Flying clubs and schools need a small quadcopter drone for learners who practise outdoors in dry weather and sometimes carry a light camera. Learners land hard and break things, so a damaged arm, with its motor, must come off and go back with one screwdriver and no soldering. The pilot must be able to tell the nose from the tail at a distance. One action by hand must cut all power.

The clubs already own chargers for two-cell 7.4 V lithium-polymer packs, and four-channel receivers. A receiver measures 22 × 17 × 9.6 mm, weighs 4 g and takes four three-pin servo plugs at 2.54 mm. Their camera plates have four M2 clearance holes, 18 mm apart fore and aft and 45 mm across. With its camera, a plate is up to 26 mm long, 55 mm wide and 40 mm high, and hangs below the aircraft.

| Target or limit | Value |
|---|---|
| Yearly volume | 2,000 |
| Size over opposite propeller tips | 475 mm, ± 5 mm |
| Flying mass with battery and receiver | 230 g |
| Payload | 80 g |
| Hover without payload | 28 W for 12 minutes |
| Full thrust with payload, down to 6.8 V | at least 1.5 times the weight |
| Level drop with payload | 10 cm, counted as 72 N down where battery and payload are carried |
| Works cost, ready to fly | 90 euros or less, tools included over two years |

---

**What the flight and the drop ask for**

My first mass sum comes to about 260 g, not 230 g, so I size everything for 260 g, or 340 g with the payload. Each rotor then lifts 65 gf in hover and 85 gf when loaded. Thrust of 1.5 times the loaded weight needs 128 gf a rotor.

The drop puts 72 N on a 58 g pack and 80 g of payload: 72 / 0.138 = 520 m/s². If the whole loaded aircraft stops at that rate, the ground pushes back with 0.34 × 520 = 177 N, or 89 N on each of two skids.

**Dividing 475 mm between propeller and arm**

Propeller diameter and motor diagonal share the 475 mm. Induced power falls as the diameter grows. A 127 mm propeller would need about 1.3 times the induced power of a 166 mm one, which the 28 W cannot spare. At 190 mm, neighbouring discs are only 11 mm apart and the tips pass some 13 mm from the cover. I take 166 mm on a 309 mm diagonal, which leaves 52 mm between discs.

The arms form a plus, with one arm as the nose. A yellow sleeve marks it, and the skids run parallel to it. Opposite rotors turn the same way, so yaw can be steered by speed alone.

**Rotor torque and current**

A three-bladed propeller of this size should need about 9 mN·m at 4,450 rpm in hover, and 9 × (7,000 / 4,450)² = 22 mN·m at 7,000 rpm, where it should give 160 gf. A geared brushed motor could do this, but gears and brushes wear. I use a direct brushless outrunner with an 18 mm stator, 1,800 rpm/V and 5.3 mN·m/A.

- Peak: 5.3 × (4.4 − 0.2) = 22 mN·m, just what full speed needs.
- Continuous: 5.3 × (3 − 0.2) = 15 mN·m, against 12 mN·m in loaded hover.
- Voltage at full speed: 7,000 / 1,800 + 4.4 × 0.71 Ω = 7.0 V, so a 7.4 V pack holds it.

Two 2 × 5 × 2.5 mm bearings carry each shaft. Rotor thrust is 1.6 N, and the 15 g rotor brings 8 N in the drop. Vents in the bell let the wash cool the winding. Dry weather allows an open motor with shielded bearings.

**Energy for twelve minutes**

Hover takes 4 × 9 mN·m × 466 rad/s = 17 W at the shafts and 4 × 1.9² × 0.71 = 10 W in windings, leads, switches and pack. With iron losses and electronics this makes 28 to 30 W. A 1,000 mAh pack holds 7.4 Wh. Using 80 % of it gives about 12 minutes.

**Arms that come off with two screws**

Each arm is a 5 × 3.5 mm carbon tube, 133 mm long. Its motor axis stands 117.5 mm from the root clamp's face, where the stiffness is about 5.6 N/mm. An aluminium tube of the same size has roughly half that, and can stay bent after a crash.

With some 27 g at the tip and the centre held, the first bending mode is √(5,600 / 0.027) / 2π = 72 Hz. In free flight I expect about 100 Hz, still between the hover speed of 74 Hz and full speed. A 7 × 5.5 mm tube has three times the stiffness and would clear full speed at 117 Hz. It adds about 4 g over four arms and makes every clamp taller. As the mass is already over, I keep 5 mm and balance bells and propellers.

Glued roots would be lighter, but they cannot be changed in the field. Two moulded halves pinch the tube at each end, and pegs in cross holes keep the rotor upright. The root clamps slide between two plates, and two screws from below close each one. The three motor leads run inside the tube to a latched plug, and a window in the upper plate lets the plug through.

**A body from sheet**

A moulded shell could hold everything, but at 2,000 a year its large tool weighs on the 90 euros. The circuit boards already come from a board shop, so the same shop routes the two 1 mm plates, the 1.6 mm tray and the 1.6 mm skids from glass-epoxy (FR4). Four 9 mm nylon spacers hold the plates apart.

The cover is a faceted polycarbonate dome, vacuum formed over one cheap tool. Its 4.4 mm throats snap over the 5 mm arms.

**Pack, payload and landing load**

A pack above the electronics would mean opening the dome for every change. I hang it on a tray under the plates, where it slides out towards the tail. The payload bolts beneath the tray, whose underside is 53.5 mm above the floor, so a 40 mm camera clears it.

Two bent aluminium brackets carry tray and skids. Even if all 72 N came down on the pack's two pads, 21.8 mm inside the tray's screws, its 24 mm cross beam would see only 36 × 21.8 / 10.2 = 77 MPa, against about 400 MPa for the laminate. Each skid's leg is weakest at its lower screw hole: 89 N × 12 mm / 5.5 mm³ = 195 MPa.

The bracket's upper bend is tighter. As a lone cantilever of 1.5 mm sheet it would reach about 250 MPa, above the alloy's yield of 193 MPa. I make it of 2 mm sheet, which brings this down to 250 × (1.5 / 2)² = 141 MPa. The tray ties the two brackets' feet together and relieves that bend further. Only a drop test will show by how much.

**Processes that fit the counts**

- Clamp halves: glass-filled nylon, injection moulded. Eight of each kind per aircraft repay two small moulds, which ask for draft and even walls.
- Propellers: moulded nylon, one mould for each hand.
- Motor bases, bell caps, adapters and spinners: turned aluminium. Shafts: turned, hardened and ground stainless steel.
- Rotor rings: turned mild steel, blackened.
- Brackets: laser cut and bent, then drilled and tapped, as the holes in their feet lie close to the bend. Pads under the pack: die-cut foam.
- Bought: wound stators, magnets, bearings, tubes, connectors, dampers and screws.

**Electronics and the one plug**

The driver board has four like channels, each limited to 4.4 A. The control board plugs on above it, and both stand on rubber dampers. The receiver is taped on top and joined by a six-lead harness. Four motors draw up to 17.6 A through a 20 A fuse and an XT30 connector rated 15 A, 30 A peak. The connector sits under the tray's tail end, and pulling it cuts everything.

**Building and mending**

Motors are built first, then clamped to their arms. The arms slide between the plates. Brackets and tray follow from below and the skids from the sides, then boards, receiver, dome, propellers and pack. To change an arm, take off dome, pack, straps and any payload, unplug the motor, undo two screws and draw the arm out. At the sides these screws also hold a skid bracket, which then hangs on the tray until they go back.

**Check against the brief**

The switch and the lightening asked for below are not yet in the model that follows, and both hold up its release.

- Size: met, 475 mm.
- Mass 230 g: missed, about 260 g, and the switch below adds some 4 g. Clamps, plates and turned parts weigh 16 + 11 + 37 = 64 g, too little to lose 24 g alone, so propellers and tray must be lightened with them. A new mass sum must show whether 240 g can be reached; would the buyer take that?
- Payload 80 g: the mount fits and loaded hover stays within the motors' continuous torque. Met. Hover then lasts only about 8 minutes.
- 28 W and 12 minutes: to be tested. The estimate of 28 to 30 W leaves no margin. It needs that lightening: at 240 g shafts and windings take 15 + 9 = 24 W, which leaves 4 W for the rest.
- Thrust: to be tested. I expect at least 143 gf a rotor at 6.8 V, or 4 × 143 / 340 = 1.7 times the weight.
- 10 cm drop: met by the sums. The bracket's bend comes nearest to its limit, at 141 of 193 MPa even without the tray's help. A drop test must still confirm it.
- Arm change: met, with one screwdriver and no soldering. To change a motor alone, its contacts must be drawn out of the plug.
- Nose mark: 103 mm of yellow sleeve; how far off it shows is to be tested.
- Receiver and camera plate: met. The receiver stays at least 4 mm clear of the dome's inside, the tray's nuts lie 18 × 45 mm apart, and a 40 mm camera leaves 13.5 mm to the floor.
- Power cut: missed. Pulling the plug cuts everything, but there is no other cut-off, and the hand must reach in below the rotors. A switch in the pack's plus lead must therefore open, and stay open, at a press on a button in the middle of the dome's top, held by the frame and not by the snapped-on dome, where a hand reaches it from above, 71 mm from the nearest tips. A press, unlike a pull, does not lift the aircraft. Still to be worked out are a switch that breaks 17.6 A and a mount for its button over the receiver, which lies under that spot.
- Cost: not costed. Parts, work and tools, these spread over 4,000 aircraft, must be summed against the 90 euros before release. The formed dome, the routed sheet parts and the shared clamp moulds serve it.

Two weak spots remain. The arms' bending mode lies within the rotors' speed range. A skid's leg breaks at about 33 N pushed outward at the foot, so a sideways landing can snap it. Both stay open. The 7 × 5.5 mm tube and its taller clamps must go in, unless a run through all speeds shows that balancing is enough. The skids need thicker laminate, or the buyer must agree to treat them as spare parts, each held by two screws; I have yet to ask.

design.py (build123d, millimetres) builds the pieces and their assembly, and ends with product, the parts list, where each made piece names the folder of its shop programs. Its other words: bodies: what moves as one, the first standing still; joins: how the copies of a body hold; joints: a tree, each at 0 in the pose drawn; cables: drawn only; order: each copy with the way it comes from, and how far; show: about six seconds of the product at work; carries: the load of its use; yearly: how many are made in a year; spec: the ratings, loads, sizes and flows of such a product; drives: what moves each axis; tools: tool points with their payload; balances: it walks, flies, swims or balances. Part 1 of 2:

FILE: design.py
"""Small quadcopter in plus layout: four direct-drive rotors on tube arms, a faceted dome and two sheet skids."""
from math import atan2, cos, hypot, radians, sin, tan

from build123d import *


# ---- Airframe. Its own axes: +x along the yellow arm (the nose), +y to the left, z up from the floor.
SPAN = 475
PROP_D = 166
MOTOR_R = (SPAN - PROP_D) / 2
HEADING = 225
ARM_Z = 84
ARM_D, ARM_BORE = 5, 3.5
KEY_D, KEY_FROM_END = 1.5, 3  # a cross hole at each end, both in one plane; the clamps' pegs in them hold the rotor upright
SLEEVE_WALL, SLEEVE_SHRINK = 0.3, 0.08
M2, M2_PITCH, M2_CLEAR = 2, 0.4, 2.2
M4, M4_PITCH = 4, 0.7
CUTTER_R = 0.8  # least inside radius of the routed sheet pieces
DRAFT = 1

# ---- Dome: (height over the rim, half the width across flats) of each ring of facets
DOME_RINGS = [(0, 43), (23, 39), (39, 31), (51, 18)]
DOME_WALL, DOME_EDGE_R = 0.4, 1.7
DOME_DROP = 8.5  # rim below the arms' axes
KEYHOLE_D, KEYHOLE_THROAT, KEYHOLE_MOUTH = 5.1, 4.4, 8
KEYHOLE_NECK = 2.8  # arm's axis to the end of the throat
RING_ID, RING_CORD, RING_X = 4.8, 1.5, 42.85

# ---- Tube clamps, two like halves at each end of an arm
CLAMP_H, CLAMP_SPLIT = 4.5, 0.2
CLAMP_SIDE, CLAMP_CORNER, CLAMP_LEAD_IN = 15, 2.5, 0.4
CLAMP_SCREW = 5  # screws from the tube's axis
LEAD_WAY_D = 3.8
ROOT_X, ROOT_STOP = 29.5, -6.5  # middle of the root clamp; its shoulder for the tube
PEG_D, PEG_H, PEG_X = 2, 0.9, 4.5
CORING_W, CORING_L, CORING_DEPTH, CORING_FLOOR_R = 2, 2.8, 2.6, 0.4
TIP_STOP, TIP_NOTCH_X, TIP_NOTCH_W = 1.5, 5.2, 4.2
PILOT_D, PILOT_PLAY, PILOT_H, DIMPLE_D, DIMPLE_DEPTH = 9, 0.2, 0.6, 6, 0.8
HEEL_D = 4  # the halves meet under the two outer screws; the two inner ones pinch the tube
WASHER_HEAD = (5, 0.3)  # the motor screws' captive washer; it also keeps their tips 0.6 from the winding
ARM_START = ROOT_X + ROOT_STOP
ARM_L = MOTOR_R + TIP_STOP - ARM_START
SLEEVE_START = RING_X + 1
SLEEVE_L = MOTOR_R - CLAMP_SIDE / 2 - 0.2 - SLEEVE_START

# ---- Centre plates
PLATE_T, PLATE_FLATS, PLATE_CORNER = 1, 62, 1.5
LOBE_W, LOBE_R = 16.5, 37
PLATE_EYE_D = 18
LEAD_X, LEAD_WINDOW_X, LEAD_WINDOW = 20, 18.8, (6.4, 11.5)  # the motor leads rise through a window that passes their plug
PEG_SLOT_W, LEAD_SLOT_W = 2.1, 1.5  # an arm slides in from outside: its pegs run in a slot of each plate, its leads on into the window
NUT_D, NUT_H, NUT_PILOT, NUT_HOLE = 4.35, 2, (2.8, 0.8), 3  # solder nut M2
STACK_PITCH = 30.5
SPACER_H, SPACER_STUD, SPACER_THREAD = 2 * CLAMP_H, 4, 6
LOWER_PLATE_Z, UPPER_PLATE_Z = ARM_Z - CLAMP_H - PLATE_T, ARM_Z + CLAMP_H

# ---- Skids, in their own plane: x forward, y up from the floor
SKID_T, SKID_LEAN, SKID_Y = 1.6, 11, 53.2
SKID_H, LEG_W = 79, 15
TRUSS_L, TRUSS_FRONT_H, TRUSS_REAR_H = 66, 28, 51
RUNNER_LOW, RUNNER_HIGH = 2.5, 6
LEG_BLEND_R = 6
TOE_X, TOE_D = 53.5, 8
SKID_WINDOWS = [[(-2, 31), (-2, 22.5), (3, 20.5), (6, 15.5), (21, 11.5)],
                [(-7, 39), (-23, 11), (-13, 14), (-7, 23)],
                [(18, 3), (10.5, 10.5), (-13, 10.5), (-17, 3)]]
TRUSS_HOLE = (22, 8.5)
SKID_LIFT = SKID_T / 2 * sin(radians(SKID_LEAN))


def skid_inside(z):
    """The y of a skid's inner face at height z."""
    return SKID_Y - SKID_T / 2 / cos(radians(SKID_LEAN)) - (z - SKID_LIFT) * tan(radians(SKID_LEAN))


def skid_height(y, z):
    """How far up the skid the place (y, z) lies."""
    return (SKID_Y - y) * sin(radians(SKID_LEAN)) + (z - SKID_LIFT) * cos(radians(SKID_LEAN))


# ---- Battery tray and pack
TRAY_Z, TRAY_T = 53.5, 1.6
TRAY_TOP = TRAY_Z + TRAY_T
TRAY_L, TRAY_W, TRAY_CORNER = 69, 44, 4  # two rails under the pack
BEAM_W, RAIL_GAP = 24, 21  # the cross beam between them
WING_Y, WING_ROOT, WING_TIP = 38.5, 32, 18  # it runs on to the brackets
TRAY_SCREW_Y, ACCESS_D = 35.3, 5  # a driver reaches the frame screws through the tray
PAYLOAD_HOLES = (18, 45)  # four M2 nuts beside the pack; the payload lies flat under the tray, between the straps
PAD, PAD_CORNER, PAD_Y = (62, 5, 1), 2, 13.5
PACK = (70, 35, 15)
PACK_Z = TRAY_TOP + PAD[2]
STRAP_X, STRAP_W, STRAP_T, STRAP_SLOT = 25.5, 10, 1, (11.5, 2)
XT30_W, XT30_H, XT30_PITCH = 10, 5.2, 5  # Amass XT30PW, soldered under the tray's tail end; the plug stands free behind it
XT30_L, XT30_GRIP, XT30_NOSE, XT30_WALL = 9, 8, 6, 0.6
XT30_PIN_X, XT30_PIN_D, XT30_HOLE, XT30_ANCHOR = 13.1, 1.6, 1.9, (3.1, 5.5)  # from the middle of its mouth
XT30_X, XT30_Y, XT30_Z = -TRAY_L / 2, -27, TRAY_Z - XT30_H / 2
TONGUE_Y, FEED_X = -34.5, -16.5  # the tray's edge beside the socket; where the supply leads are soldered in

# ---- Skid bracket: a channel that backs the leg and carries the tray
BRACKET_T, BRACKET_BEND_R, BRACKET_W = 2, 2, 16.5
BRACKET_TOP_L, BRACKET_FOOT_L, BRACKET_CORNER = 11.5, 9.5, 1.5
BRACKET_Y, BRACKET_DROP = skid_inside(LOWER_PLATE_Z), LOWER_PLATE_Z - TRAY_TOP
SKID_SCREW_DOWN = (6, 13)  # along the leg, from the bracket's upper corner
SKID_HOLE_HS = [skid_height(BRACKET_Y, LOWER_PLATE_Z) - down for down in SKID_SCREW_DOWN]

# ---- Motor 1803, from the underside of its base
MOTOR_Z = ARM_Z + CLAMP_H
BASE_D, BASE_T, BASE_H = 19, 3, 8.5
BASE_RECESS = 1.1
BASE_NOTCH_R, BASE_NOTCH_AT = 3.6, 9.3
COLLAR_D, STACK_Z = 8.4, 4.7
BEARING_BORE, BEARING_D, BEARING_W = 2, 5, 2.5  # MR52ZZ
BEARING_INNER_D, BEARING_OUTER_BORE, SHIELD_BORE, SHIELD_T = 3, 4, 2.8, 0.1
SEAT_PRESS = 0.01
SEAT_D = BEARING_D - SEAT_PRESS
BASE_BORE = 4.2
BEARING_ZS = (BASE_RECESS, BASE_H - BEARING_W)
STATOR_D, STATOR_BORE, GLUE_PLAY = 18, 7, 0.06
LAMINATION_T, LAMINATIONS, TEETH, EPOXY = 0.35, 9, 9, 0.1  # the stack's ends and slots are coated with epoxy
TOOTH_W, SLOT_ROOT, SLOT_HEAD, SLOT_MOUTH, SLOT_CORNER = 1.6 + 2 * EPOXY, 4.6, 8.2, 1.4, 0.2
STACK_H = LAMINATION_T * LAMINATIONS + 2 * EPOXY
COIL_RINGS, COIL_END, COIL_PLAY = ((4.9, 3.4), (7.7, 5.2)), 0.9, 0.04  # (radius, width) at both ends of a coil
LINK_RING = (5.4, 7.4, 0.6)  # cross-overs and star point under the coils
BELL_D, RING_BORE, RING_Z, RING_H = 23, 21.4, 3.8, 6.6
CAP_Z = RING_Z + RING_H
CAP_T, CAP_SPIGOT, CAP_PRESS = 0.8, 1, 0.04
CAP_BOSS_D, CAP_BOSS_H = 6, 1
COMB_BORE, COMB_H, COMB_PLAY = 19.5, 0.8, 0.06  # the spigot runs on as twelve teeth that space the magnets
VENTS, VENT_D, VENT_R, VENT_ANGLE = 5, 5, 7.2, 265
MAGNETS, MAGNET_W, MAGNET_H, AIR_GAP, MAGNET_GLUE = 12, 4.2, 5, 0.3, 0.02
SHAFT_D, SHAFT_LOW, SHAFT_HIGH = 2, -0.4, 17
SHAFT_PRESS, SHAFT_PLAY, SHAFT_CHAMFER = 0.02, 0.02, 0.2
JOURNAL_D = BEARING_BORE - 0.01  # it slides in the inner rings, since the outer ones are pressed
SHOULDER_D, SHOULDER_TOP = 2.9, CAP_Z - CAP_SPIGOT  # the shaft's collar stands on the upper inner ring, and the cap is pressed down on to it
END_PLAY = 0.1  # set by collar and clip groove, which are turned together
WASHER_D, WASHER_BORE, WASHER_T = 3.2, 2.05, 0.3
CLIP_D, CLIP_GROOVE_D, CLIP_T, CLIP_GROOVE_W = 4, 1.5, 0.4, 0.45  # DIN 6799 size 1.5
CLIP_Z = BASE_RECESS - END_PLAY - WASHER_T - CLIP_T
EDGE = 0.3  # lead-in and broken edge of the turned pieces

# ---- Propeller adapter and spinner; on the clockwise rotors their thread is left-handed, so drag tightens all four
ADAPTER_Z = CAP_Z + CAP_T + CAP_BOSS_H
ADAPTER_D, ADAPTER_H, STUD_L, STUD_THREAD = 10, 3.8, 12, 6.5
ADAPTER_BORE_DEPTH = 6
FLAT_AF, FLAT_W, SET_SCREW_L = 1.6, 2.4, 4
SET_SCREW_Z = ADAPTER_Z + ADAPTER_H / 2
SPINNER_D, SPINNER_H, SPINNER_SKIRT, SPINNER_NOSE_R = 10.5, 13, 3, 3
SPINNER_THREAD, SPINNER_DRILL = 6.2, 7.5
TOMMY_D, TOMMY_Z = 1.5, 10.2  # hole for the tightening pin

# ---- Propeller, from the middle of its hub
HUB_D, HUB_H, HUB_BORE = 11, 7, 4.1
HUB_CORES, HUB_CORE_D, HUB_CORE_R, HUB_CORE_DEPTH = 9, 1.6, 3.8, 4.8  # cored from below
BLADES, BLADE_LAND = 3, 0.6
# (radius, trailing edge, leading edge, rise between them, thickness, camber)
BLADE = [(2.5, -3.6, 3.4, 3, 2.6, 0), (8, -5.6, 6.1, 4.4, 2.3, 0.3), (15, -6.3, 7.8, 5.3, 1.9, 0.5), (25, -6.5, 8.3, 5.6, 1.6, 0.6),
         (37, -6.2, 8.3, 5, 1.4, 0.6), (49, -5.8, 7.9, 3.7, 1.2, 0.6), (61, -5.5, 7.2, 2.8, 1.1, 0.5), (73, -5.1, 6.2, 2.1, 1, 0.4), (85, -4.7, 5, 1.5, 0.9, 0.3)]
AEROFOIL = [(0, 0), (0.25, 0.6), (0.5, 0.95), (0.7, 1), (0.88, 0.7), (1, 0)]  # (share of the chord from the trailing edge, fullness)
TIP = [(PROP_D / 2, -6), (82.5, -1), (81, 3), (78, 5.2), (73, 6.8)]  # the rounded leading corner
PROP_Z = ADAPTER_Z + ADAPTER_H + HUB_H / 2
ROTORS = [("nose rotor", 1, 95), ("left rotor", -1, 82), ("tail rotor", 1, 84), ("right rotor", -1, 99)]

# ---- Boards and their plugs
BOARD_T, DRIVER_FLATS, CONTROL_SIDE, BOARD_CORNER = 1, 64, 36, 2
LEAD_RISE_X = DRIVER_FLATS / 2 + 1.2  # the motor leads pass outside the board, so that it lifts off once they are unplugged
DAMPER_D, DAMPER_H, DAMPER_STUD, DAMPER_THREAD = 5, 5, 5, 3.8
STANDOFF_AF, STANDOFF_H = 4, 11
DRIVER_Z = UPPER_PLATE_Z + PLATE_T + DAMPER_H
DRIVER_TOP = DRIVER_Z + BOARD_T
CONTROL_TOP = DRIVER_TOP + STANDOFF_H + BOARD_T
PIN, PIN_HOLE, PIN_TAIL, PITCH = 0.64, 1, 3, 2.54
SOCKET_X, SOCKET_PITCH, SOCKET_BODY, SOCKET_WALL, SOCKET_FLOOR, SOCKET_MATED = 24, 2.5, (3.5, 8.4, 10), 0.5, 2.5, 15.7  # Molex Nano-Fit
SOCKET_HOLE, SOCKET_PEG, SOCKET_PEG_HOLE, SOCKET_LATCH = 1.2, (1.34, -1.25), 1.3, (4.6, 5.2)
LINK_Y, LINK_COLUMNS, HEADER_H = 12.5, 4, 2.5
SUPPLY_ANGLE, SUPPLY_HOLE = 45, 1.7  # the two pads for the supply leads lie on this diagonal
RECEIVER, RECEIVER_X, TAPE = (22, 17, 9.6), -9, (16, 15, 1)
RECEIVER_Z = CONTROL_TOP + TAPE[2]
CHANNELS, SERVO_PLUG, SERVO_END = 4, (14, 2.5, 7.7), 7.7
HARNESS_WAYS, HARNESS_LOOP_X = CHANNELS + 2, 19.5  # ground, 5 V and four pulses; the loop lets each servo plug come out
ZH_AT, ZH_PITCH, ZH_BODY, ZH_OFFSET, ZH_WALL, ZH_FLOOR, ZH_MATED, ZH_HOLE = (4.5, -13.5), 1.5, (10.5, 3.5, 4.5), 0.45, 0.5, 1, 5.6, 0.73  # JST ZH
ISP_AT, ISP_COLUMNS = (-7.5, -13.5), 3  # AVR ISP, 2 x 3 pins
LAMP_AT, LAMP_D, LAMP_HOLE = (13.5, 9), 3, 0.9
SIGNAL_D, PHASE_D, SUPPLY_D = 0.8, 1.1, 1.8
PLUG_GRIP = 0.02  # a plug is so much wider than its socket

ON_FLOOR = (Align.CENTER, Align.CENTER, Align.MIN)
HANGING = (Align.CENTER, Align.CENTER, Align.MAX)
QUARTERS = (0, 90, 180, 270)


def octagon(half):
    return RegularPolygon(half, 8, major_radius=False, rotation=22.5)


def half_section(points):
    """Draws the (radius, z) outline, to be turned about the z axis."""
    with BuildSketch(Plane.XZ) as outline:
        Polygon(*points, align=None)
    return outline.sketch


# ======== Airframe ========
def dome_form(inset):
    """The dome as a solid, inset from its outer skin; it runs 2 past the rim."""
    facets = []
    for (z0, r0), (z1, r1) in zip(DOME_RINGS, DOME_RINGS[1:]):
        slope = (r1 - r0) / (z1 - z0)
        facets.append((slope, r0 - slope * z0 - inset * hypot(1, slope)))
    creases = [(b1 - b0) / (m0 - m1) for (m0, b0), (m1, b1) in zip(facets, facets[1:])]
    heights = [-2, *creases, DOME_RINGS[-1][0] - inset]
    with BuildPart() as form:
        for z, (slope, start) in zip(heights, [facets[0], *facets]):
            with BuildSketch(Plane.XY.offset(z)):
                octagon(start + slope * z)
        loft(ruled=True)
        fillet([e for e in form.edges() if e.center().Z > -1], DOME_EDGE_R + DOME_WALL - inset)
    return form.part


def keyhole():
    """The notch that snaps over an arm, from the arm's axis."""
    with BuildSketch() as notch:
        Circle(KEYHOLE_D / 2)
        half = [(KEYHOLE_THROAT / 2, 0), (KEYHOLE_THROAT / 2, -KEYHOLE_NECK), (KEYHOLE_MOUTH / 2, -DOME_DROP), (KEYHOLE_MOUTH / 2, -DOME_DROP - 4)]
        Polygon(*[(-x, y) for x, y in half], *half[::-1], align=None)
    return notch.sketch


def make_dome():
    outside, inside, notch = dome_form(0), dome_form(DOME_WALL), keyhole()
    with BuildPart() as dome:
        add(outside)
        add(inside, mode=Mode.SUBTRACT)
        split(bisect_by=Plane.XY)
        for side in (Plane.YZ, Plane.XZ):
            with BuildSketch(side):
                with Locations((0, DOME_DROP)):
                    add(notch)
            extrude(amount=DOME_RINGS[0][1] + 1, both=True, mode=Mode.SUBTRACT)
    return dome.part


def make_tube(outside, bore, length):
    with BuildPart() as tube:
        with BuildSketch(Plane.YZ):
            Circle(outside / 2)
            Circle(bore / 2, mode=Mode.SUBTRACT)
        extrude(amount=length)
    return tube.part


def make_arm():
    tube = make_tube(ARM_D, ARM_BORE, ARM_L)
    with BuildPart() as arm:
        add(tube)
        with Locations((KEY_FROM_END, 0), (ARM_L - KEY_FROM_END, 0)):
            Cylinder(KEY_D / 2, 2 * ARM_D, mode=Mode.SUBTRACT)
    return arm.part


def frame_plate(screw_hole, lead_slot):
    with BuildPart() as plate:
        with BuildSketch() as outline:
            octagon(PLATE_FLATS / 2)
            Rectangle(2 * LOBE_R, LOBE_W)
            Rectangle(LOBE_W, 2 * LOBE_R)
            with PolarLocations(ROOT_X - PEG_X - PEG_D / 2 + LOBE_R / 2, 4):
                SlotOverall(LOBE_R, PEG_SLOT_W, mode=Mode.SUBTRACT)
            fillet([v for v in outline.vertices() if hypot(v.X, v.Y) > ROOT_X], PLATE_CORNER)
            Circle(PLATE_EYE_D / 2, mode=Mode.SUBTRACT)
            with PolarLocations(LEAD_WINDOW_X, 4):
                RectangleRounded(*LEAD_WINDOW, PLATE_CORNER, mode=Mode.SUBTRACT)
                if lead_slot:
                    Rectangle(ROOT_X - LEAD_WINDOW_X, lead_slot, align=(Align.MIN, Align.CENTER), mode=Mode.SUBTRACT)
            with GridLocations(STACK_PITCH, STACK_PITCH, 2, 2):
                Circle(M2_CLEAR / 2, mode=Mode.SUBTRACT)
            with PolarLocations(ROOT_X, 4):
                with Locations((0, CLAMP_SCREW), (0, -CLAMP_SCREW)):
                    Circle(screw_hole / 2, mode=Mode.SUBTRACT)
        extrude(amount=PLATE_T)
    return plate.part


def make_centre_plate():
    return frame_plate(M2_CLEAR, 0)


def make_upper_plate():
    return frame_plate(NUT_HOLE, LEAD_SLOT_W)


def clamp_blank():
    """Half a tube clamp over the tube's axis, drafted from its split face."""
    with BuildPart() as blank:
        with BuildSketch(Plane.XY.offset(CLAMP_SPLIT)):
            RectangleRounded(CLAMP_SIDE, CLAMP_SIDE, CLAMP_CORNER)
        extrude(amount=CLAMP_H - CLAMP_SPLIT, taper=DRAFT)
    return blank.part


def clamp_seat(stop, way):
    """The room for the tube, which comes from the side `way` as far as `stop`, and for its leads beyond; a peg is left for its cross hole."""
    end, r, tip = way * CLAMP_SIDE / 2, ARM_D / 2, ARM_BORE / 2 - 0.2
    with BuildPart() as key:
        Cylinder(KEY_D / 2, r, align=ON_FLOOR)
        chamfer(key.edges().group_by(Axis.Z)[0], EDGE)
    with BuildPart() as seat:
        with BuildSketch():
            Polygon((-2 * end, 0), (-2 * end, LEAD_WAY_D / 2), (stop, LEAD_WAY_D / 2), (stop, r), (end - way * 0.5, r), (end + way * 0.5, r + 0.6), (end + way * 0.5, 0), align=None)
        revolve(axis=Axis.X)
        with Locations((stop + way * KEY_FROM_END, 0, tip)):
            add(key.part, mode=Mode.SUBTRACT)
    return seat.part


def clamp_coring(places):
    """Pockets in the split face that keep the walls even."""
    with BuildPart() as pockets:
        with BuildSketch(Plane.XY.offset(CLAMP_SPLIT)):
            with Locations(*places):
                RectangleRounded(CORING_L, CORING_W, 0.6)
        extrude(amount=CORING_DEPTH, taper=2 * DRAFT)
        fillet(pockets.edges().group_by(Axis.Z)[-1], CORING_FLOOR_R)
    return pockets.part


def root_clamp_cores():
    """What the mould's core forms in a root clamp."""
    return [clamp_seat(ROOT_STOP, 1), clamp_coring([(x * PEG_X, y * CLAMP_SCREW) for x in (1, -1) for y in (1, -1)])]


def make_root_clamp():
    blank, cores = clamp_blank(), root_clamp_cores()
    with BuildPart() as clamp:
        add(blank)
        chamfer(clamp.edges().group_by(Axis.Z)[-1], CLAMP_LEAD_IN)
        add(cores, mode=Mode.SUBTRACT)
        with Locations((0, CLAMP_SCREW), (0, -CLAMP_SCREW)):
            Cylinder(M2_CLEAR / 2, CLAMP_H, align=ON_FLOOR, mode=Mode.SUBTRACT)
        with Locations((PEG_X, 0, CLAMP_H), (-PEG_X, 0, CLAMP_H)):
            Cylinder(PEG_D / 2, PEG_H, align=ON_FLOOR)
        chamfer(clamp.edges().group_by(Axis.Z)[-1], EDGE)
    return clamp.part


def motor_clamp_cores():
    """What the mould's core forms in a motor clamp."""
    return [clamp_seat(TIP_STOP, -1), clamp_coring([(0, CLAMP_SCREW), (0, -CLAMP_SCREW)])]


def motor_clamp_notch():
    """The way up for the motor's leads, at the outer end."""
    with BuildPart() as notch:
        with BuildSketch():
            with Locations((TIP_NOTCH_X + 3, 0)):
                RectangleRounded(6, TIP_NOTCH_W, 0.8)
        extrude(amount=CLAMP_H + 1, taper=-DRAFT)
    return notch.part


def make_motor_clamp():
    blank, cores, notch = clamp_blank(), motor_clamp_cores(), motor_clamp_notch()
    with BuildPart() as clamp:
        add(blank)
        with Locations((0, 0, CLAMP_H)):
            Cylinder((PILOT_D - PILOT_PLAY) / 2, PILOT_H, align=ON_FLOOR)
        chamfer(clamp.edges().group_by(Axis.Z)[-1], EDGE)
        with Locations((0, 0, CLAMP_H - DIMPLE_DEPTH)):
            Cone(DIMPLE_D / 2 - 0.1, DIMPLE_D / 2, DIMPLE_DEPTH + PILOT_H, align=ON_FLOOR, mode=Mode.SUBTRACT)
        add([*cores, notch], mode=Mode.SUBTRACT)
        with Locations((CLAMP_SCREW, CLAMP_SCREW), (CLAMP_SCREW, -CLAMP_SCREW)):
            Cylinder(HEEL_D / 2, CLAMP_SPLIT, align=ON_FLOOR)
        with GridLocations(2 * CLAMP_SCREW, 2 * CLAMP_SCREW, 2, 2):
            Cylinder(M2_CLEAR / 2, CLAMP_H, align=ON_FLOOR, mode=Mode.SUBTRACT)
    return clamp.part


def make_skid():
    foot, leg = TRUSS_L / 2, LEG_W / 2
    with BuildPart() as skid:
        with BuildSketch() as outline:
            Polygon((-foot, 0), (foot, 0), (foot, RUNNER_LOW), (TOE_X, RUNNER_LOW), (TOE_X, RUNNER_HIGH), (foot, RUNNER_HIGH), (leg, TRUSS_FRONT_H), (leg, SKID_H),
                    (-leg, SKID_H), (-leg, TRUSS_REAR_H), (-foot, RUNNER_HIGH), (-TOE_X, RUNNER_HIGH), (-TOE_X, RUNNER_LOW), (-foot, RUNNER_LOW), align=None)
            with Locations((TOE_X, TOE_D / 2), (-TOE_X, TOE_D / 2)):
                Circle(TOE_D / 2)
            for window in SKID_WINDOWS:
                Polygon(*window, align=None, mode=Mode.SUBTRACT)
            knees = [(leg, TRUSS_FRONT_H), (-leg, TRUSS_REAR_H)]
            at_knee = lambda v: (round(v.X, 2), round(v.Y, 2)) in knees
            fillet([v for v in outline.vertices() if abs(v.X) < TOE_X and not at_knee(v)], CUTTER_R)
            fillet([v for v in outline.vertices() if at_knee(v)], LEG_BLEND_R)
            with Locations(TRUSS_HOLE, *[(0, h) for h in SKID_HOLE_HS]):
                Circle(M2_CLEAR / 2, mode=Mode.SUBTRACT)
        extrude(amount=SKID_T)
    return skid.part


def make_skid_bracket():
    """Its origin is the upper corner that the outer faces would make without the bend's radius."""
    lean, t = radians(SKID_LEAN), BRACKET_T
    outside = lambda down: (down * tan(lean), -down)
    inside = lambda down: (down * tan(lean) - t / cos(lean), -down)
    foot_end = outside(BRACKET_DROP)[0] - BRACKET_FOOT_L
    leg = Plane((0, 0, 0), x_dir=(1, 0, 0), z_dir=(0, cos(lean), sin(lean)))  # its y runs down the leg
    with BuildPart() as bracket:
        with BuildSketch(Plane.YZ) as section:
            Polygon((-BRACKET_TOP_L, 0), (-BRACKET_TOP_L, -t), inside(t), inside(BRACKET_DROP - t), (foot_end, t - BRACKET_DROP), (foot_end, -BRACKET_DROP),
                    outside(BRACKET_DROP), outside(0), align=None)
            for bends, radius in (((inside(t), inside(BRACKET_DROP - t)), BRACKET_BEND_R), ((outside(0), outside(BRACKET_DROP)), BRACKET_BEND_R + t)):
                fillet([section.vertices().sort_by_distance(corner)[0] for corner in bends], radius)
        extrude(amount=BRACKET_W / 2, both=True)
        fillet(bracket.edges().filter_by(Axis.Z), BRACKET_CORNER)
        with BuildSketch():
            with Locations((CLAMP_SCREW, ROOT_X - BRACKET_Y), (-CLAMP_SCREW, ROOT_X - BRACKET_Y)):
                Circle(M2_CLEAR / 2)
        with BuildSketch(leg):
            with Locations(*[(0, down) for down in SKID_SCREW_DOWN]):
                Circle(M2 / 2)
        with BuildSketch(Plane.XY.offset(t - BRACKET_DROP)):
            with Locations((CLAMP_SCREW, TRAY_SCREW_Y - BRACKET_Y), (-CLAMP_SCREW, TRAY_SCREW_Y - BRACKET_Y)):
                Circle(M2 / 2)
        extrude(amount=-t, mode=Mode.SUBTRACT)
    return bracket.part


def make_battery_tray():
    end, side = TRAY_L / 2, TRAY_W / 2
    quarter = [(end, side), (WING_ROOT / 2, side), (WING_TIP / 2, WING_Y)]
    tongue = [(-end, TONGUE_Y), (-WING_TIP / 2 - (WING_Y + TONGUE_Y), TONGUE_Y), (-WING_TIP / 2, -WING_Y)]
    with BuildPart() as tray:
        with BuildSketch() as outline:
            Polygon(*quarter, *[(-x, y) for x, y in quarter[::-1]], *tongue, *[(x, -y) for x, y in quarter[::-1]], align=None)
            fillet([v for v in outline.vertices() if v.Y > TONGUE_Y + 1 and abs(v.Y) < WING_Y - 1], TRAY_CORNER)
            with GridLocations(BEAM_W + TRAY_L, 0, 2, 1):
                RectangleRounded(TRAY_L, RAIL_GAP, TRAY_CORNER, mode=Mode.SUBTRACT)
            fillet([v for v in outline.vertices() if v.Y < TONGUE_Y + 1 or v.Y > WING_Y - 1 or abs(v.X) > end - 1 and abs(v.Y) < RAIL_GAP / 2 + 1], PLATE_CORNER)
            with GridLocations(2 * STRAP_X, PACK[1] + STRAP_T, 2, 2):
                SlotOverall(*STRAP_SLOT, mode=Mode.SUBTRACT)
            for spacing, d in (((2 * CLAMP_SCREW, 2 * TRAY_SCREW_Y), M2_CLEAR), ((2 * CLAMP_SCREW, 2 * ROOT_X), ACCESS_D), (PAYLOAD_HOLES, NUT_HOLE)):
                with GridLocations(*spacing, 2, 2):
                    Circle(d / 2, mode=Mode.SUBTRACT)
            for x, spacing, d in ((XT30_X + XT30_ANCHOR[0], 2 * XT30_ANCHOR[1], PIN_HOLE), (XT30_X + XT30_PIN_X, XT30_PITCH, XT30_HOLE), (FEED_X, XT30_PITCH, SUPPLY_HOLE)):
                with Locations((x, XT30_Y)):
                    with GridLocations(0, spacing, 1, 2):
                        Circle(d / 2, mode=Mode.SUBTRACT)
        extrude(amount=TRAY_T)
    return tray.part


def make_pad(length, width, thickness, corner):
    with BuildPart() as pad:
        with BuildSketch():
            RectangleRounded(length, width, corner)
        extrude(amount=thickness)
    return pad.part


def make_grip_pad():
    return make_pad(*PAD, PAD_CORNER)


# ======== Motor ========
def make_motor_base():
    seat, bore, post = SEAT_D / 2, BASE_BORE / 2, (STATOR_BORE - GLUE_PLAY) / 2
    low, high = BEARING_ZS[0] + BEARING_W, BEARING_ZS[1]
    with BuildPart() as base:
        revolve(half_section([
            (PILOT_D / 2, 0), (BASE_D / 2 - EDGE, 0), (BASE_D / 2, EDGE), (BASE_D / 2, BASE_T - EDGE), (BASE_D / 2 - EDGE, BASE_T), (COLLAR_D / 2, BASE_T),
            (COLLAR_D / 2, STACK_Z), (post, STACK_Z), (post, BASE_H - EDGE), (post - EDGE, BASE_H), (seat + EDGE, BASE_H), (seat, BASE_H - EDGE),
            (seat, high), (bore, high), (bore, low), (seat, low), (seat, BASE_RECESS + EDGE), (seat + EDGE, BASE_RECESS), (PILOT_D / 2, BASE_RECESS)]), Axis.Z)
        with PolarLocations(BASE_NOTCH_AT, 4):
            Cylinder(BASE_NOTCH_R, BASE_T, align=ON_FLOOR, mode=Mode.SUBTRACT)
        with GridLocations(2 * CLAMP_SCREW, 2 * CLAMP_SCREW, 2, 2):
            Cylinder(M2 / 2, BASE_T, align=ON_FLOOR, mode=Mode.SUBTRACT)
    return base.part


def stator_slot():
    """Corners of the slot that lies on +x, between two teeth; its mouth runs past the rim."""
    a = radians(180 / TEETH)
    flank = lambda r: (r * cos(a) + TOOTH_W / 2 * sin(a), r * sin(a) - TOOTH_W / 2 * cos(a))
    half = [flank(SLOT_ROOT), flank(SLOT_HEAD - 0.3), (SLOT_HEAD + 0.1, SLOT_MOUTH / 2), (STATOR_D / 2 + 0.3, SLOT_MOUTH / 2)]
    return [(x, -y) for x, y in half] + half[::-1]


def make_stator_stack():
    with BuildSketch() as slot:
        Polygon(*stator_slot(), align=None)
        fillet(slot.vertices(), SLOT_CORNER)
    with BuildPart() as stack:
        with BuildSketch():
            Circle(STATOR_D / 2)
            Circle(STATOR_BORE / 2, mode=Mode.SUBTRACT)
            with PolarLocations(0, TEETH):
                add(slot.sketch, mode=Mode.SUBTRACT)
        extrude(amount=STACK_H)
    return stack.part


def make_winding():
    """Nine coils in star, from the middle of the stack."""
    height = STACK_H + 2 * COIL_END
    with BuildPart() as coil:
        for radius, width in COIL_RINGS:
            with BuildSketch(Plane.YZ.offset(radius)):
                RectangleRounded(width, height, 1.2)
        loft()
        Box(STATOR_D, TOOTH_W + 2 * COIL_PLAY, STACK_H + 2 * COIL_PLAY, mode=Mode.SUBTRACT)
    with BuildPart() as winding:
        with PolarLocations(0, TEETH, 180 / TEETH):
            add(coil.part)
        with BuildSketch(Plane.XY.offset(-height / 2 + 0.1)):
            Circle(LINK_RING[1])
            Circle(LINK_RING[0], mode=Mode.SUBTRACT)
        extrude(amount=-LINK_RING[2])
    return winding.part


def make_ring(outside, bore, height, edge=0.1):
    with BuildPart() as ring:
        Cylinder(outside / 2, height, align=ON_FLOOR)
        Cylinder(bore / 2, height, align=ON_FLOOR, mode=Mode.SUBTRACT)
        if edge:
            chamfer(ring.edges().filter_by(GeomType.CIRCLE), edge)
    return ring.part


def make_outer_ring():
    """With both shields, a little under its faces."""
    ring = make_ring(BEARING_D, BEARING_OUTER_BORE, BEARING_W)
    with BuildPart() as outer:
        add(ring)
        with BuildSketch(Plane.XY.offset(SHIELD_T), Plane.XY.offset(BEARING_W - 2 * SHIELD_T)):
            Circle(BEARING_OUTER_BORE / 2)
            Circle(SHIELD_BORE / 2, mode=Mode.SUBTRACT)
        extrude(amount=SHIELD_T)
    return outer.part


def make_inner_ring():
    """Stepped at both ends, where the shields run."""
    ring = make_ring(SHIELD_BORE - SHIELD_T, BEARING_BORE, BEARING_W)
    with BuildPart() as inner:
        add(ring)
        with BuildSketch(Plane.XY.offset(2.5 * SHIELD_T)):
            Circle(BEARING_INNER_D / 2)
            Circle(BEARING_BORE / 2, mode=Mode.SUBTRACT)
        extrude(amount=BEARING_W - 5 * SHIELD_T)
    return inner.part


def make_flux_ring():
    return make_ring(BELL_D, RING_BORE, RING_H, EDGE / 2)


def make_magnet():
    with BuildPart() as magnet:
        with BuildSketch():
            Circle(RING_BORE / 2 - MAGNET_GLUE)
            Circle(STATOR_D / 2 + AIR_GAP, mode=Mode.SUBTRACT)
            Rectangle(RING_BORE, MAGNET_W, align=(Align.MIN, Align.CENTER), mode=Mode.INTERSECT)
        extrude(amount=-MAGNET_H)
    return magnet.part


def make_bell_cap():
    """Its origin is the face that stops on the flux ring."""
    spigot, top, tips, bore, c = (RING_BORE + CAP_PRESS) / 2, CAP_T + CAP_BOSS_H, -CAP_SPIGOT - COMB_H, SHAFT_D / 2, SHAFT_CHAMFER
    with BuildPart() as cap:
        revolve(half_section([
            (bore, c - CAP_SPIGOT), (bore + c, -CAP_SPIGOT), (COMB_BORE / 2, -CAP_SPIGOT), (COMB_BORE / 2, tips), (spigot - EDGE, tips), (spigot, tips + EDGE), (spigot, 0),
            (BELL_D / 2, 0), (BELL_D / 2, CAP_T - EDGE), (BELL_D / 2 - EDGE, CAP_T), (CAP_BOSS_D / 2, CAP_T), (CAP_BOSS_D / 2, top - EDGE), (CAP_BOSS_D / 2 - EDGE, top),
            (bore + c, top), (bore, top - c)]), Axis.Z)
        with Locations((0, 0, -CAP_SPIGOT)):
            with PolarLocations(spigot, MAGNETS):
                Box(MAGNET_W, MAGNET_W + COMB_PLAY, COMB_H, align=HANGING, mode=Mode.SUBTRACT)
        with PolarLocations(VENT_R, VENTS):
            Cylinder(VENT_D / 2, 4 * top, mode=Mode.SUBTRACT)
    return cap.part


def make_shaft():
    r, tight, free, c = JOURNAL_D / 2, (SHAFT_D + SHAFT_PRESS) / 2, (SHAFT_D - SHAFT_PLAY) / 2, SHAFT_CHAMFER
    with BuildPart() as shaft:
        revolve(half_section([
            (0, SHAFT_LOW), (r - c, SHAFT_LOW), (r, SHAFT_LOW + c), (r, CLIP_Z), (CLIP_GROOVE_D / 2, CLIP_Z), (CLIP_GROOVE_D / 2, CLIP_Z + CLIP_GROOVE_W), (r, CLIP_Z + CLIP_GROOVE_W),
            (r, BASE_H), (SHOULDER_D / 2, BASE_H), (SHOULDER_D / 2, SHOULDER_TOP), (tight, SHOULDER_TOP), (tight, ADAPTER_Z),
            (free, ADAPTER_Z), (free, SHAFT_HIGH - c), (free - c, SHAFT_HIGH), (0, SHAFT_HIGH)]), Axis.Z)
        with Locations((FLAT_AF / 2 + r / 2, 0, SET_SCREW_Z), (-FLAT_AF / 2 - r / 2, 0, SET_SCREW_Z)):
            Box(r, SHAFT_D, FLAT_W, mode=Mode.SUBTRACT)
    return shaft.part


def drill_point(d):
    return d / 2 / tan(radians(59))


def make_adapter():
    r, stud, bore, top = ADAPTER_D / 2, M4 / 2, SHAFT_D / 2, ADAPTER_H + STUD_L
    with BuildPart() as adapter:
        revolve(half_section([
            (bore + EDGE, 0), (r - EDGE, 0), (r, EDGE), (r, ADAPTER_H - EDGE), (r - EDGE, ADAPTER_H), (stud, ADAPTER_H), (stud, top - 0.5), (stud - 0.5, top), (0, top),
            (0, ADAPTER_BORE_DEPTH + drill_point(SHAFT_D)), (bore, ADAPTER_BORE_DEPTH), (bore, EDGE)]), Axis.Z)
        with Locations((0, 0, ADAPTER_H / 2)):
            Cylinder(M2 / 2, ADAPTER_D + 1, rotation=(0, 90, 0), mode=Mode.SUBTRACT)
    return adapter.part


def make_left_hand_adapter():
    return make_adapter()


def spinner_ogive():
    """The flank's radius, and the (radius, z) at which it runs into the nose."""
    r, rise = SPINNER_D / 2, SPINNER_H - SPINNER_NOSE_R - SPINNER_SKIRT
    flank = (r ** 2 + rise ** 2 - SPINNER_NOSE_R ** 2) / (2 * (r - SPINNER_NOSE_R))
    a = atan2(rise, flank - r)
    return flank, (SPINNER_NOSE_R * cos(a), SPINNER_H - SPINNER_NOSE_R + SPINNER_NOSE_R * sin(a))


def make_spinner():
    r, core = SPINNER_D / 2, (M4 - M4_PITCH) / 2
    flank, blend = spinner_ogive()
    with BuildPart() as spinner:
        with BuildSketch(Plane.XZ):
            with BuildLine():
                Polyline((0, SPINNER_H), (0, SPINNER_DRILL + drill_point(2 * core)), (core, SPINNER_DRILL), (core, SPINNER_THREAD), (M4 / 2, SPINNER_THREAD),
                         (M4 / 2, EDGE), (M4 / 2 + EDGE, 0), (r - EDGE, 0), (r, EDGE), (r, SPINNER_SKIRT))
                RadiusArc((r, SPINNER_SKIRT), blend, -flank)
                RadiusArc(blend, (0, SPINNER_H), -SPINNER_NOSE_R)
            make_face()
        revolve(axis=Axis.Z)
        with Locations((0, 0, TOMMY_Z)):
            Cylinder(TOMMY_D / 2, SPINNER_D, rotation=(0, 90, 0), mode=Mode.SUBTRACT)
    return spinner.part


def make_left_hand_spinner():
    return make_spinner()


# ======== Propeller ========
def blade_line(row, side):
    """(y, z) from trailing to leading edge: side 1 the back of the blade, -1 its face, 0 the line between."""
    _, trailing, leading, rise, thickness, camber = row
    return [(trailing + s * (leading - trailing), (s - 0.5) * rise + camber * full + side * (BLADE_LAND + (thickness - BLADE_LAND) * full) / 2) for s, full in AEROFOIL]


def make_blade():
    with BuildPart() as blade:
        for row in BLADE:
            back, face = blade_line(row, 1), blade_line(row, -1)
            with BuildSketch(Plane.YZ.offset(row[0])):
                with BuildLine():
                    Spline(*back)
                    Line(back[-1], face[-1])
                    Spline(*face[::-1])
                    Line(face[0], back[0])
                make_face()
        loft()
        with BuildSketch():
            with BuildLine():
                Spline(*TIP)
                Polyline(TIP[-1], (TIP[-1][0], 10), (PROP_D, 10), (PROP_D, TIP[0][1]), TIP[0])
            make_face()
        extrude(amount=HUB_H, both=True, mode=Mode.SUBTRACT)
    return blade.part


def make_propeller_ccw():
    blade = make_blade()
    with BuildPart() as propeller:
        waist = HUB_D / 2 - HUB_H / 2 * tan(radians(DRAFT))
        revolve(half_section([(HUB_BORE / 2 + EDGE, -HUB_H / 2), (waist, -HUB_H / 2), (HUB_D / 2, 0), (waist, HUB_H / 2), (HUB_BORE / 2, HUB_H / 2), (HUB_BORE / 2, EDGE - HUB_H / 2)]), Axis.Z)
        with PolarLocations(0, BLADES):
            add(blade)
        with Locations((0, 0, -HUB_H / 2)):
            with PolarLocations(HUB_CORE_R, HUB_CORES):
                Cone(HUB_CORE_D / 2, HUB_CORE_D / 2 - 0.1, HUB_CORE_DEPTH, align=ON_FLOOR, mode=Mode.SUBTRACT)
    return propeller.part


def make_propeller_cw():
    other_hand = make_propeller_ccw()
    with BuildPart() as propeller:
        add(other_hand)
        mirror(about=Plane.XZ, mode=Mode.REPLACE)
    return propeller.part


# ======== Boards ========
def supply_pads():
    """The places of the pack's plus and minus lead on the driver board."""
    a = radians(SUPPLY_ANGLE)
    return [(side * XT30_PITCH / 2 * cos(a), side * XT30_PITCH / 2 * sin(a)) for side in (1, -1)]


def make_driver_board():
    with BuildPart() as board:
        with BuildSketch() as outline:
            octagon(DRIVER_FLATS / 2)
            fillet(outline.vertices(), BOARD_CORNER)
            with GridLocations(STACK_PITCH, STACK_PITCH, 2, 2):
                Circle(M2_CLEAR / 2, mode=Mode.SUBTRACT)
            with PolarLocations(SOCKET_X, 4):
                with GridLocations(0, SOCKET_PITCH, 1, 3):
                    Circle(SOCKET_HOLE / 2, mode=Mode.SUBTRACT)
                with Locations(SOCKET_PEG):
                    Circle(SOCKET_PEG_HOLE / 2, mode=Mode.SUBTRACT)
            with Locations((0, LINK_Y)):
                with GridLocations(PITCH, PITCH, LINK_COLUMNS, 2):
                    Circle(PIN_HOLE / 2, mode=Mode.SUBTRACT)
            with Locations(*supply_pads()):
                Circle(SUPPLY_HOLE / 2, mode=Mode.SUBTRACT)
        extrude(amount=BOARD_T)
    return board.part


def make_control_board():
    """It is fitted with its chips downward; its back carries the receiver and its socket, the programming header and the lamp."""
    with BuildPart() as board:
        with BuildSketch():
            RectangleRounded(CONTROL_SIDE, CONTROL_SIDE, BOARD_CORNER)
            with GridLocations(STACK_PITCH, STACK_PITCH, 2, 2):
                Circle(M2_CLEAR / 2, mode=Mode.SUBTRACT)
            for (x, y), pitch, columns, rows, hole in (((0, LINK_Y), PITCH, LINK_COLUMNS, 2, PIN_HOLE), (ISP_AT, PITCH, ISP_COLUMNS, 2, PIN_HOLE),
                                                       (ZH_AT, ZH_PITCH, HARNESS_WAYS, 1, ZH_HOLE), (LAMP_AT, PITCH, 2, 1, LAMP_HOLE)):
                with Locations((x, -y)):
                    with GridLocations(pitch, pitch, columns, rows):
                        Circle(hole / 2, mode=Mode.SUBTRACT)
        extrude(amount=BOARD_T)
    return board.part


# ======== Bought parts ========
def make_screw(length):
    """ISO 7045, M2."""
    with BuildPart() as screw:
        Cylinder(2, 1.6, align=ON_FLOOR)
        fillet(screw.edges().group_by(Axis.Z)[-1], 0.85)
        Cylinder(M2 / 2, length, align=HANGING)
        chamfer(screw.edges().group_by(Axis.Z)[0], 0.24)
        with Locations((0, 0, 1.6)):
            for turn in (0, 90):
                Box(2, 0.5, 0.95, rotation=(0, 0, turn), align=HANGING, mode=Mode.SUBTRACT)
    return screw.part


def make_motor_screw():
    """M2 x 12 with its captive washer."""
    screw = make_screw(12)
    with BuildPart() as sems:
        Cylinder(WASHER_HEAD[0] / 2, WASHER_HEAD[1], align=ON_FLOOR)
        with Locations((0, 0, WASHER_HEAD[1])):
            add(screw)
    return sems.part


def make_set_screw():
    """ISO 4026, M2."""
    with BuildPart() as screw:
        Cylinder(M2 / 2, SET_SCREW_L, align=HANGING)
        chamfer(screw.edges().group_by(Axis.Z)[0], 0.24)
        with BuildSketch():
            RegularPolygon(0.45, 6, major_radius=False)
        extrude(amount=-1.2, mode=Mode.SUBTRACT)
    return screw.part


def make_standoff(height, depth, stud=0):
    """Hexagonal, tapped M2 from below, with a stud on top if one is given."""
    with BuildPart() as standoff:
        with BuildSketch():
            RegularPolygon(STANDOFF_AF / 2, 6, major_radius=False)
        extrude(amount=height)
        if stud:
            Cylinder(M2 / 2, height + stud, align=ON_FLOOR)
        Cylinder(M2 / 2, depth, align=ON_FLOOR, mode=Mode.SUBTRACT)
    return standoff.part


def make_solder_nut():
    with BuildPart() as nut:
        Cylinder(NUT_D / 2, NUT_H, align=ON_FLOOR)
        Cylinder(NUT_PILOT[0] / 2, NUT_PILOT[1], align=HANGING)
        Cylinder(M2 / 2, 2 * NUT_H, mode=Mode.SUBTRACT)
    return nut.part


def make_clip():
    with BuildPart() as clip:
        with BuildSketch():
            Circle(CLIP_D / 2)
            Circle(CLIP_GROOVE_D / 2, mode=Mode.SUBTRACT)
            Polygon((0, -0.64), (0.6, -0.64), (2, -1), (2, 1), (0.6, 0.64), (0, 0.64), align=None, mode=Mode.SUBTRACT)
        extrude(amount=CLIP_T)
    return clip.part


def make_dome_ring():
    with BuildPart() as ring:
        Torus((RING_ID + RING_CORD) / 2, RING_CORD / 2)
    return ring.part


def make_damper():
    with BuildPart() as damper:
        Cylinder(DAMPER_D / 2, DAMPER_H, align=ON_FLOOR)
        Cylinder(M2 / 2, DAMPER_H + DAMPER_STUD, align=ON_FLOOR)
        Cylinder(M2 / 2, DAMPER_THREAD, align=ON_FLOOR, mode=Mode.SUBTRACT)
    return damper.part


def make_motor_socket():
    """Molex 105309-1203, from its middle pin; the latch's shroud keys the plug."""
    (deep, wide, high), (reach, latch_w), wall = SOCKET_BODY, SOCKET_LATCH, SOCKET_WALL
    with BuildPart() as socket:
        Box(deep, wide, high, align=ON_FLOOR)
        with Locations((reach / 2, 0)):
            Box(reach, latch_w, high, align=ON_FLOOR)
        with Locations((0, 0, SOCKET_FLOOR)):
            Box(deep - 2 * wall, wide - 2 * wall, high, align=ON_FLOOR, mode=Mode.SUBTRACT)
            with Locations(((reach + deep / 2 - wall) / 2, 0)):
                Box(reach - deep / 2 - wall, latch_w - 2 * wall, high, align=ON_FLOOR, mode=Mode.SUBTRACT)
        with GridLocations(0, SOCKET_PITCH, 1, 3):
            Box(PIN, PIN, PIN_TAIL, align=HANGING)
        with Locations(SOCKET_PEG):
            Cylinder(SOCKET_PEG_HOLE / 2 - 0.1, 2 * BOARD_T, align=HANGING)
    return socket.part


def make_motor_plug():
    """Molex 105307-1203, where it sits in its socket."""
    (deep, wide, high), (reach, latch_w), wall = SOCKET_BODY, SOCKET_LATCH, SOCKET_WALL
    latch_x = reach - 3 * wall
    with BuildPart() as plug:
        with Locations((0, 0, SOCKET_FLOOR)):
            Box(deep - 2 * wall, wide - 2 * wall + PLUG_GRIP, high - SOCKET_FLOOR, align=ON_FLOOR)
        with Locations((0, 0, high)):
            Box(deep, wide, SOCKET_MATED - high, align=ON_FLOOR)
        with Locations((latch_x, 0, SOCKET_MATED)):
            Box(2 * wall, latch_w - 3 * wall, high, align=HANGING)
        with Locations((latch_x / 2, 0, high + wall)):
            Box(latch_x, latch_w - 3 * wall, 2 * wall, align=ON_FLOOR)  # the latch's root
    return plug.part


def make_link(height, pins, columns=LINK_COLUMNS):
    """A two-row header (pins > 0) or socket (pins < 0) at 2.54."""
    with BuildPart() as link:
        Box(columns * PITCH, 2 * PITCH, height, align=ON_FLOOR)
        with GridLocations(PITCH, PITCH, columns, 2):
            Box(PIN, PIN, PIN_TAIL, align=HANGING)
            with Locations((0, 0, height)):
                Box(PIN, PIN, abs(pins), align=ON_FLOOR if pins > 0 else HANGING, mode=Mode.ADD if pins > 0 else Mode.SUBTRACT)
    return link.part


def make_harness_socket():
    """JST B6B-ZR, from the middle of its pins, which stand to one side and so key the plug."""
    wide, deep, high = ZH_BODY
    with BuildPart() as socket:
        with Locations((0, -ZH_OFFSET)):
            Box(wide, deep, high, align=ON_FLOOR)
            with Locations((0, 0, ZH_FLOOR)):
                Box(wide - 2 * ZH_WALL, deep - 2 * ZH_WALL, high, align=ON_FLOOR, mode=Mode.SUBTRACT)
        with GridLocations(ZH_PITCH, 0, HARNESS_WAYS, 1):
            Cylinder(0.25, PIN_TAIL, align=HANGING)
    return socket.part


def make_harness_plug():
    """JST ZHR-6, where it sits in its socket."""
    wide, deep, high = ZH_BODY
    with BuildPart() as plug:
        with Locations((0, -ZH_OFFSET, ZH_MATED)):
            Box(wide - 2 * ZH_WALL + PLUG_GRIP, deep - 2 * ZH_WALL, ZH_MATED - ZH_FLOOR, align=HANGING)
            Box(wide, deep, ZH_MATED - high, align=HANGING)
    return plug.part


def make_lamp():
    with BuildPart() as lamp:
        Cylinder(LAMP_D / 2, 5.16, align=ON_FLOOR)
        fillet(lamp.edges().group_by(Axis.Z)[-1], LAMP_D / 2 - 0.1)
        Cylinder(1.9, 1, align=ON_FLOOR)
        with GridLocations(PITCH, 0, 2, 1):
            Box(0.5, 0.5, 4, align=HANGING)
    return lamp.part


def make_receiver():
    length, width, height = RECEIVER
    with BuildPart() as receiver:
        Box(length, width, height, align=ON_FLOOR)
        fillet(receiver.edges().filter_by(Axis.Z), 1)
        with Locations((SERVO_END - RECEIVER_X - SERVO_PLUG[0] / 2, 0, height / 2)):
            with GridLocations(0, PITCH, 1, CHANNELS):
                Box(*SERVO_PLUG, mode=Mode.SUBTRACT)
    return receiver.part


def make_servo_plug():
    with BuildPart() as plug:
        Box(*SERVO_PLUG[:2], SERVO_PLUG[2] + PLUG_GRIP)
        chamfer(plug.edges().filter_by(Axis.X).group_by(Axis.Y)[0], 0.5)  # keyed corners
    return plug.part


def make_pack():
    with BuildPart() as pack:  # its balance lead is left off
        Box(*PACK, align=ON_FLOOR)
        fillet(pack.edges(), 2)
    return pack.part


def make_strap():
    """It runs round the pack and the tray's rails, from the tray's underside."""
    across, height, corner = PACK[1], PACK_Z + PACK[2] - TRAY_Z, 0.1
    with BuildPart() as strap:  # its overlap, under the tray's end, is left off
        with BuildSketch(Plane.YZ):
            with Locations((0, height / 2)):
                RectangleRounded(across + 2 * STRAP_T, height + 2 * STRAP_T, corner + STRAP_T)
                RectangleRounded(across, height, corner, mode=Mode.SUBTRACT)
        extrude(amount=STRAP_W / 2, both=True)
    return strap.part


def xt30_outline(inset):
    """Two cut corners, on the minus side, key the plug."""
    w, h, cut = XT30_W / 2 - inset, XT30_H / 2 - inset, 1.2 - inset / 2
    return Polygon((w, h), (cut - w, h), (-w, h - cut), (-w, cut - h), (cut - w, -h), (w, -h), align=None)


def make_supply_socket():
    """Two pins and two anchors rise through the tray."""
    through = XT30_H / 2 + TRAY_T + 1
    with BuildPart() as socket:
        with BuildSketch(Plane.YZ):
            xt30_outline(0)
        extrude(amount=XT30_L)
        with Locations((XT30_ANCHOR[0], 0)):
            Box(PIN, 2 * XT30_ANCHOR[1], PIN)
            with GridLocations(0, 2 * XT30_ANCHOR[1], 1, 2):
                Box(PIN, PIN, through, align=ON_FLOOR)
        with BuildSketch(Plane.YZ):
            xt30_outline(XT30_WALL)
        extrude(amount=XT30_NOSE, mode=Mode.SUBTRACT)
        with GridLocations(0, XT30_PITCH, 1, 2):
            with Locations((XT30_L, 0)):
                Box(XT30_PIN_X - XT30_L + XT30_PIN_D / 2 + 0.1, XT30_PIN_D + 0.2, XT30_PIN_D, align=(Align.MIN, Align.CENTER, Align.CENTER))
            with Locations((XT30_PIN_X, 0)):
                Cylinder(XT30_PIN_D / 2, through, align=ON_FLOOR)
    return socket.part

def make_pack_plug():
    with BuildPart() as plug:
        with BuildSketch(Plane.YZ):
            xt30_outline(0)
        extrude(amount=-XT30_GRIP)
        with BuildSketch(Plane.YZ):
            xt30_outline(XT30_WALL - PLUG_GRIP / 2)
        extrude(amount=XT30_NOSE)
    return plug.part


# ======== Places ========
FRAME = Rot(0, 0, HEADING)
ARMS = [FRAME * Rot(0, 0, a) for a in QUARTERS]
SIDES = [FRAME, FRAME * Rot(0, 0, 180)]
MOTORS = [arm * Pos(MOTOR_R, 0, MOTOR_Z) for arm in ARMS]
BELLS = [Pos(motor.position) * Rot(0, 0, VENT_ANGLE) for motor in MOTORS]
PROPS = [Pos(motor.position) * Rot(0, 0, angle) * Pos(0, 0, PROP_Z) for motor, (_, _, angle) in zip(MOTORS, ROTORS)]
FLIP = Rot(180, 0, 0)
SKIDS = [FRAME * Pos(0, side * SKID_Y, SKID_LIFT) * Rot(90 + side * SKID_LEAN, 0, 0) * Pos(0, 0, -SKID_T / 2) for side in (1, -1)]
SKID_SCREWS = [side * Pos(0, SKID_Y, SKID_LIFT) * Rot(90 + SKID_LEAN, 0, 0) * Pos(0, h, -SKID_T / 2) * FLIP for side in SIDES for h in SKID_HOLE_HS]
FRAME_SCREWS, BRACKET_SCREWS = ([arm * Pos(ROOT_X, y) for arm in arms for y in (CLAMP_SCREW, -CLAMP_SCREW)] for arms in (ARMS[0::2], ARMS[1::2]))
TRAY_SCREWS = [side * Pos(x, TRAY_SCREW_Y, TRAY_Z) for side in SIDES for x in (CLAMP_SCREW, -CLAMP_SCREW)]
PAYLOAD_NUTS = [side * Pos(x * PAYLOAD_HOLES[0] / 2, PAYLOAD_HOLES[1] / 2, TRAY_TOP) for side in SIDES for x in (1, -1)]
MOTOR_SCREWS = [motor * Rot(0, 0, a) * Pos(CLAMP_SCREW, CLAMP_SCREW, -2 * CLAMP_H) for motor in MOTORS for a in QUARTERS]
POSTS = [arm * Pos(STACK_PITCH / 2, STACK_PITCH / 2) for arm in ARMS]
CHANNEL_YS = [(k - (CHANNELS - 1) / 2) * PITCH for k in range(CHANNELS)]

if __name__ == "__main__":
    root_clamp, motor_clamp, arm_tube, dome_ring = make_root_clamp(), make_motor_clamp(), make_arm(), make_dome_ring()
    skid, bracket, grip_pad, strap, nut, damper = make_skid(), make_skid_bracket(), make_grip_pad(), make_strap(), make_solder_nut(), make_damper()
    spacer, standoff = make_standoff(SPACER_H, SPACER_THREAD, SPACER_STUD), make_standoff(STANDOFF_H, STANDOFF_H)
    base, stack, winding, shaft, cap, flux_ring, magnet = make_motor_base(), make_stator_stack(), make_winding(), make_shaft(), make_bell_cap(), make_flux_ring(), make_magnet()
    outer_ring, inner_ring = make_outer_ring(), make_inner_ring()
    washer, clip, adapter, set_screw, spinner = make_ring(WASHER_D, WASHER_BORE, WASHER_T, 0), make_clip(), make_adapter(), make_set_screw(), make_spinner()
    propeller_ccw, propeller_cw = make_propeller_ccw(), make_propeller_cw()
    motor_socket, motor_plug, servo_plug = make_motor_socket(), make_motor_plug(), make_servo_plug()
    screw = {length: make_screw(length) for length in (4, 5, 14)}
    motor_screw, left_hand_adapter, left_hand_spinner = make_motor_screw(), make_left_hand_adapter(), make_left_hand_spinner()
    assembly = Compound(children=[
        FRAME * Pos(0, 0, LOWER_PLATE_Z) * make_centre_plate(),  # Centre plate-1
        FRAME * Pos(0, 0, UPPER_PLATE_Z) * make_upper_plate(),  # Upper plate-1
        *[post * Pos(0, 0, LOWER_PLATE_Z + PLATE_T) * spacer for post in POSTS],  # Spacer
        *[post * Pos(0, 0, LOWER_PLATE_Z) * FLIP * screw[5] for post in POSTS],  # Spacer screw
        *[arm * Pos(ROOT_X, 0, ARM_Z) * way * root_clamp for arm in ARMS for way in (FLIP, Pos())],  # Root clamp
        *[place * Pos(0, 0, LOWER_PLATE_Z) * FLIP * screw[14] for place in FRAME_SCREWS],  # Frame screw
        *[place * Pos(0, 0, LOWER_PLATE_Z - BRACKET_T) * FLIP * screw[14] for place in BRACKET_SCREWS],  # Bracket screw
        *[place * Pos(0, 0, UPPER_PLATE_Z + PLATE_T) * nut for place in FRAME_SCREWS + BRACKET_SCREWS],  # Frame nut
        *[arm * Pos(ARM_START, 0, ARM_Z) * arm_tube for arm in ARMS],  # Arm
        FRAME * Pos(SLEEVE_START, 0, ARM_Z) * make_tube(ARM_D + 2 * SLEEVE_WALL, ARM_D - SLEEVE_SHRINK, SLEEVE_L),  # Nose sleeve-1
        *[arm * Pos(RING_X, 0, ARM_Z) * Rot(0, 90, 0) * dome_ring for arm in ARMS],  # Dome ring
        FRAME * Pos(0, 0, ARM_Z - DOME_DROP) * make_dome(),  # Dome-1
        *[place * skid for place in SKIDS],  # Skid
        *[side * Pos(0, BRACKET_Y, LOWER_PLATE_Z) * bracket for side in SIDES],  # Skid bracket
        *[place * screw[4] for place in SKID_SCREWS],  # Skid screw
        FRAME * Pos(0, 0, TRAY_Z) * make_battery_tray(),  # Battery tray-1
        *[place * FLIP * screw[4] for place in TRAY_SCREWS],  # Tray screw
        *[place * nut for place in PAYLOAD_NUTS],  # Payload nut
        *[side * Pos(0, PAD_Y, TRAY_TOP) * grip_pad for side in SIDES],  # Grip pad
        FRAME * Pos(0, 0, PACK_Z) * make_pack(),  # Battery-1
        *[side * Pos(STRAP_X, 0, TRAY_Z) * strap for side in SIDES],  # Battery strap
        FRAME * Pos(XT30_X, XT30_Y, XT30_Z) * make_supply_socket(),  # Supply socket-1
        FRAME * Pos(XT30_X, XT30_Y, XT30_Z) * make_pack_plug(),  # Battery plug-1
        *[arm * Pos(MOTOR_R, 0, ARM_Z) * way * motor_clamp for arm in ARMS for way in (FLIP, Pos())],  # Motor clamp
        *[place * FLIP * motor_screw for place in MOTOR_SCREWS],  # Motor screw
        *[motor * base for motor in MOTORS],  # Motor base
        *[motor * Pos(0, 0, STACK_Z) * stack for motor in MOTORS],  # Stator stack
        *[motor * Pos(0, 0, STACK_Z + STACK_H / 2) * winding for motor in MOTORS],  # Stator winding
        *[motor * Pos(0, 0, z) * outer_ring for motor in MOTORS for z in BEARING_ZS],  # Bearing outer ring
        *[motor * Pos(0, 0, z) * inner_ring for motor in MOTORS for z in BEARING_ZS],  # Bearing inner ring
        *[bell * shaft for bell in BELLS],  # Motor shaft
        *[bell * Pos(0, 0, CAP_Z) * cap for bell in BELLS],  # Bell cap
        *[bell * Pos(0, 0, RING_Z) * flux_ring for bell in BELLS],  # Rotor ring
        *[bell * Rot(0, 0, 360 * k / MAGNETS) * Pos(0, 0, CAP_Z - CAP_SPIGOT) * magnet for bell in BELLS for k in range(MAGNETS)],  # Magnet
        *[bell * Pos(0, 0, CLIP_Z + CLIP_T) * washer for bell in BELLS],  # Shaft washer
        *[bell * Pos(0, 0, CLIP_Z) * clip for bell in BELLS],  # Shaft clip
        *[bell * Pos(0, 0, ADAPTER_Z) * adapter for bell in BELLS[0::2]],  # Propeller adapter
        *[bell * Pos(0, 0, ADAPTER_Z) * left_hand_adapter for bell in BELLS[1::2]],  # Left-hand adapter
        *[bell * Rot(0, 0, a) * Pos(FLAT_AF / 2 + SET_SCREW_L, 0, SET_SCREW_Z) * Rot(0, 90, 0) * set_screw for bell in BELLS for a in (0, 180)],  # Set screw
        *[place * propeller_ccw for place in PROPS[0::2]],  # Propeller CCW
        *[place * propeller_cw for place in PROPS[1::2]],  # Propeller CW
        *[place * Pos(0, 0, HUB_H / 2) * spinner for place in PROPS[0::2]],  # Spinner
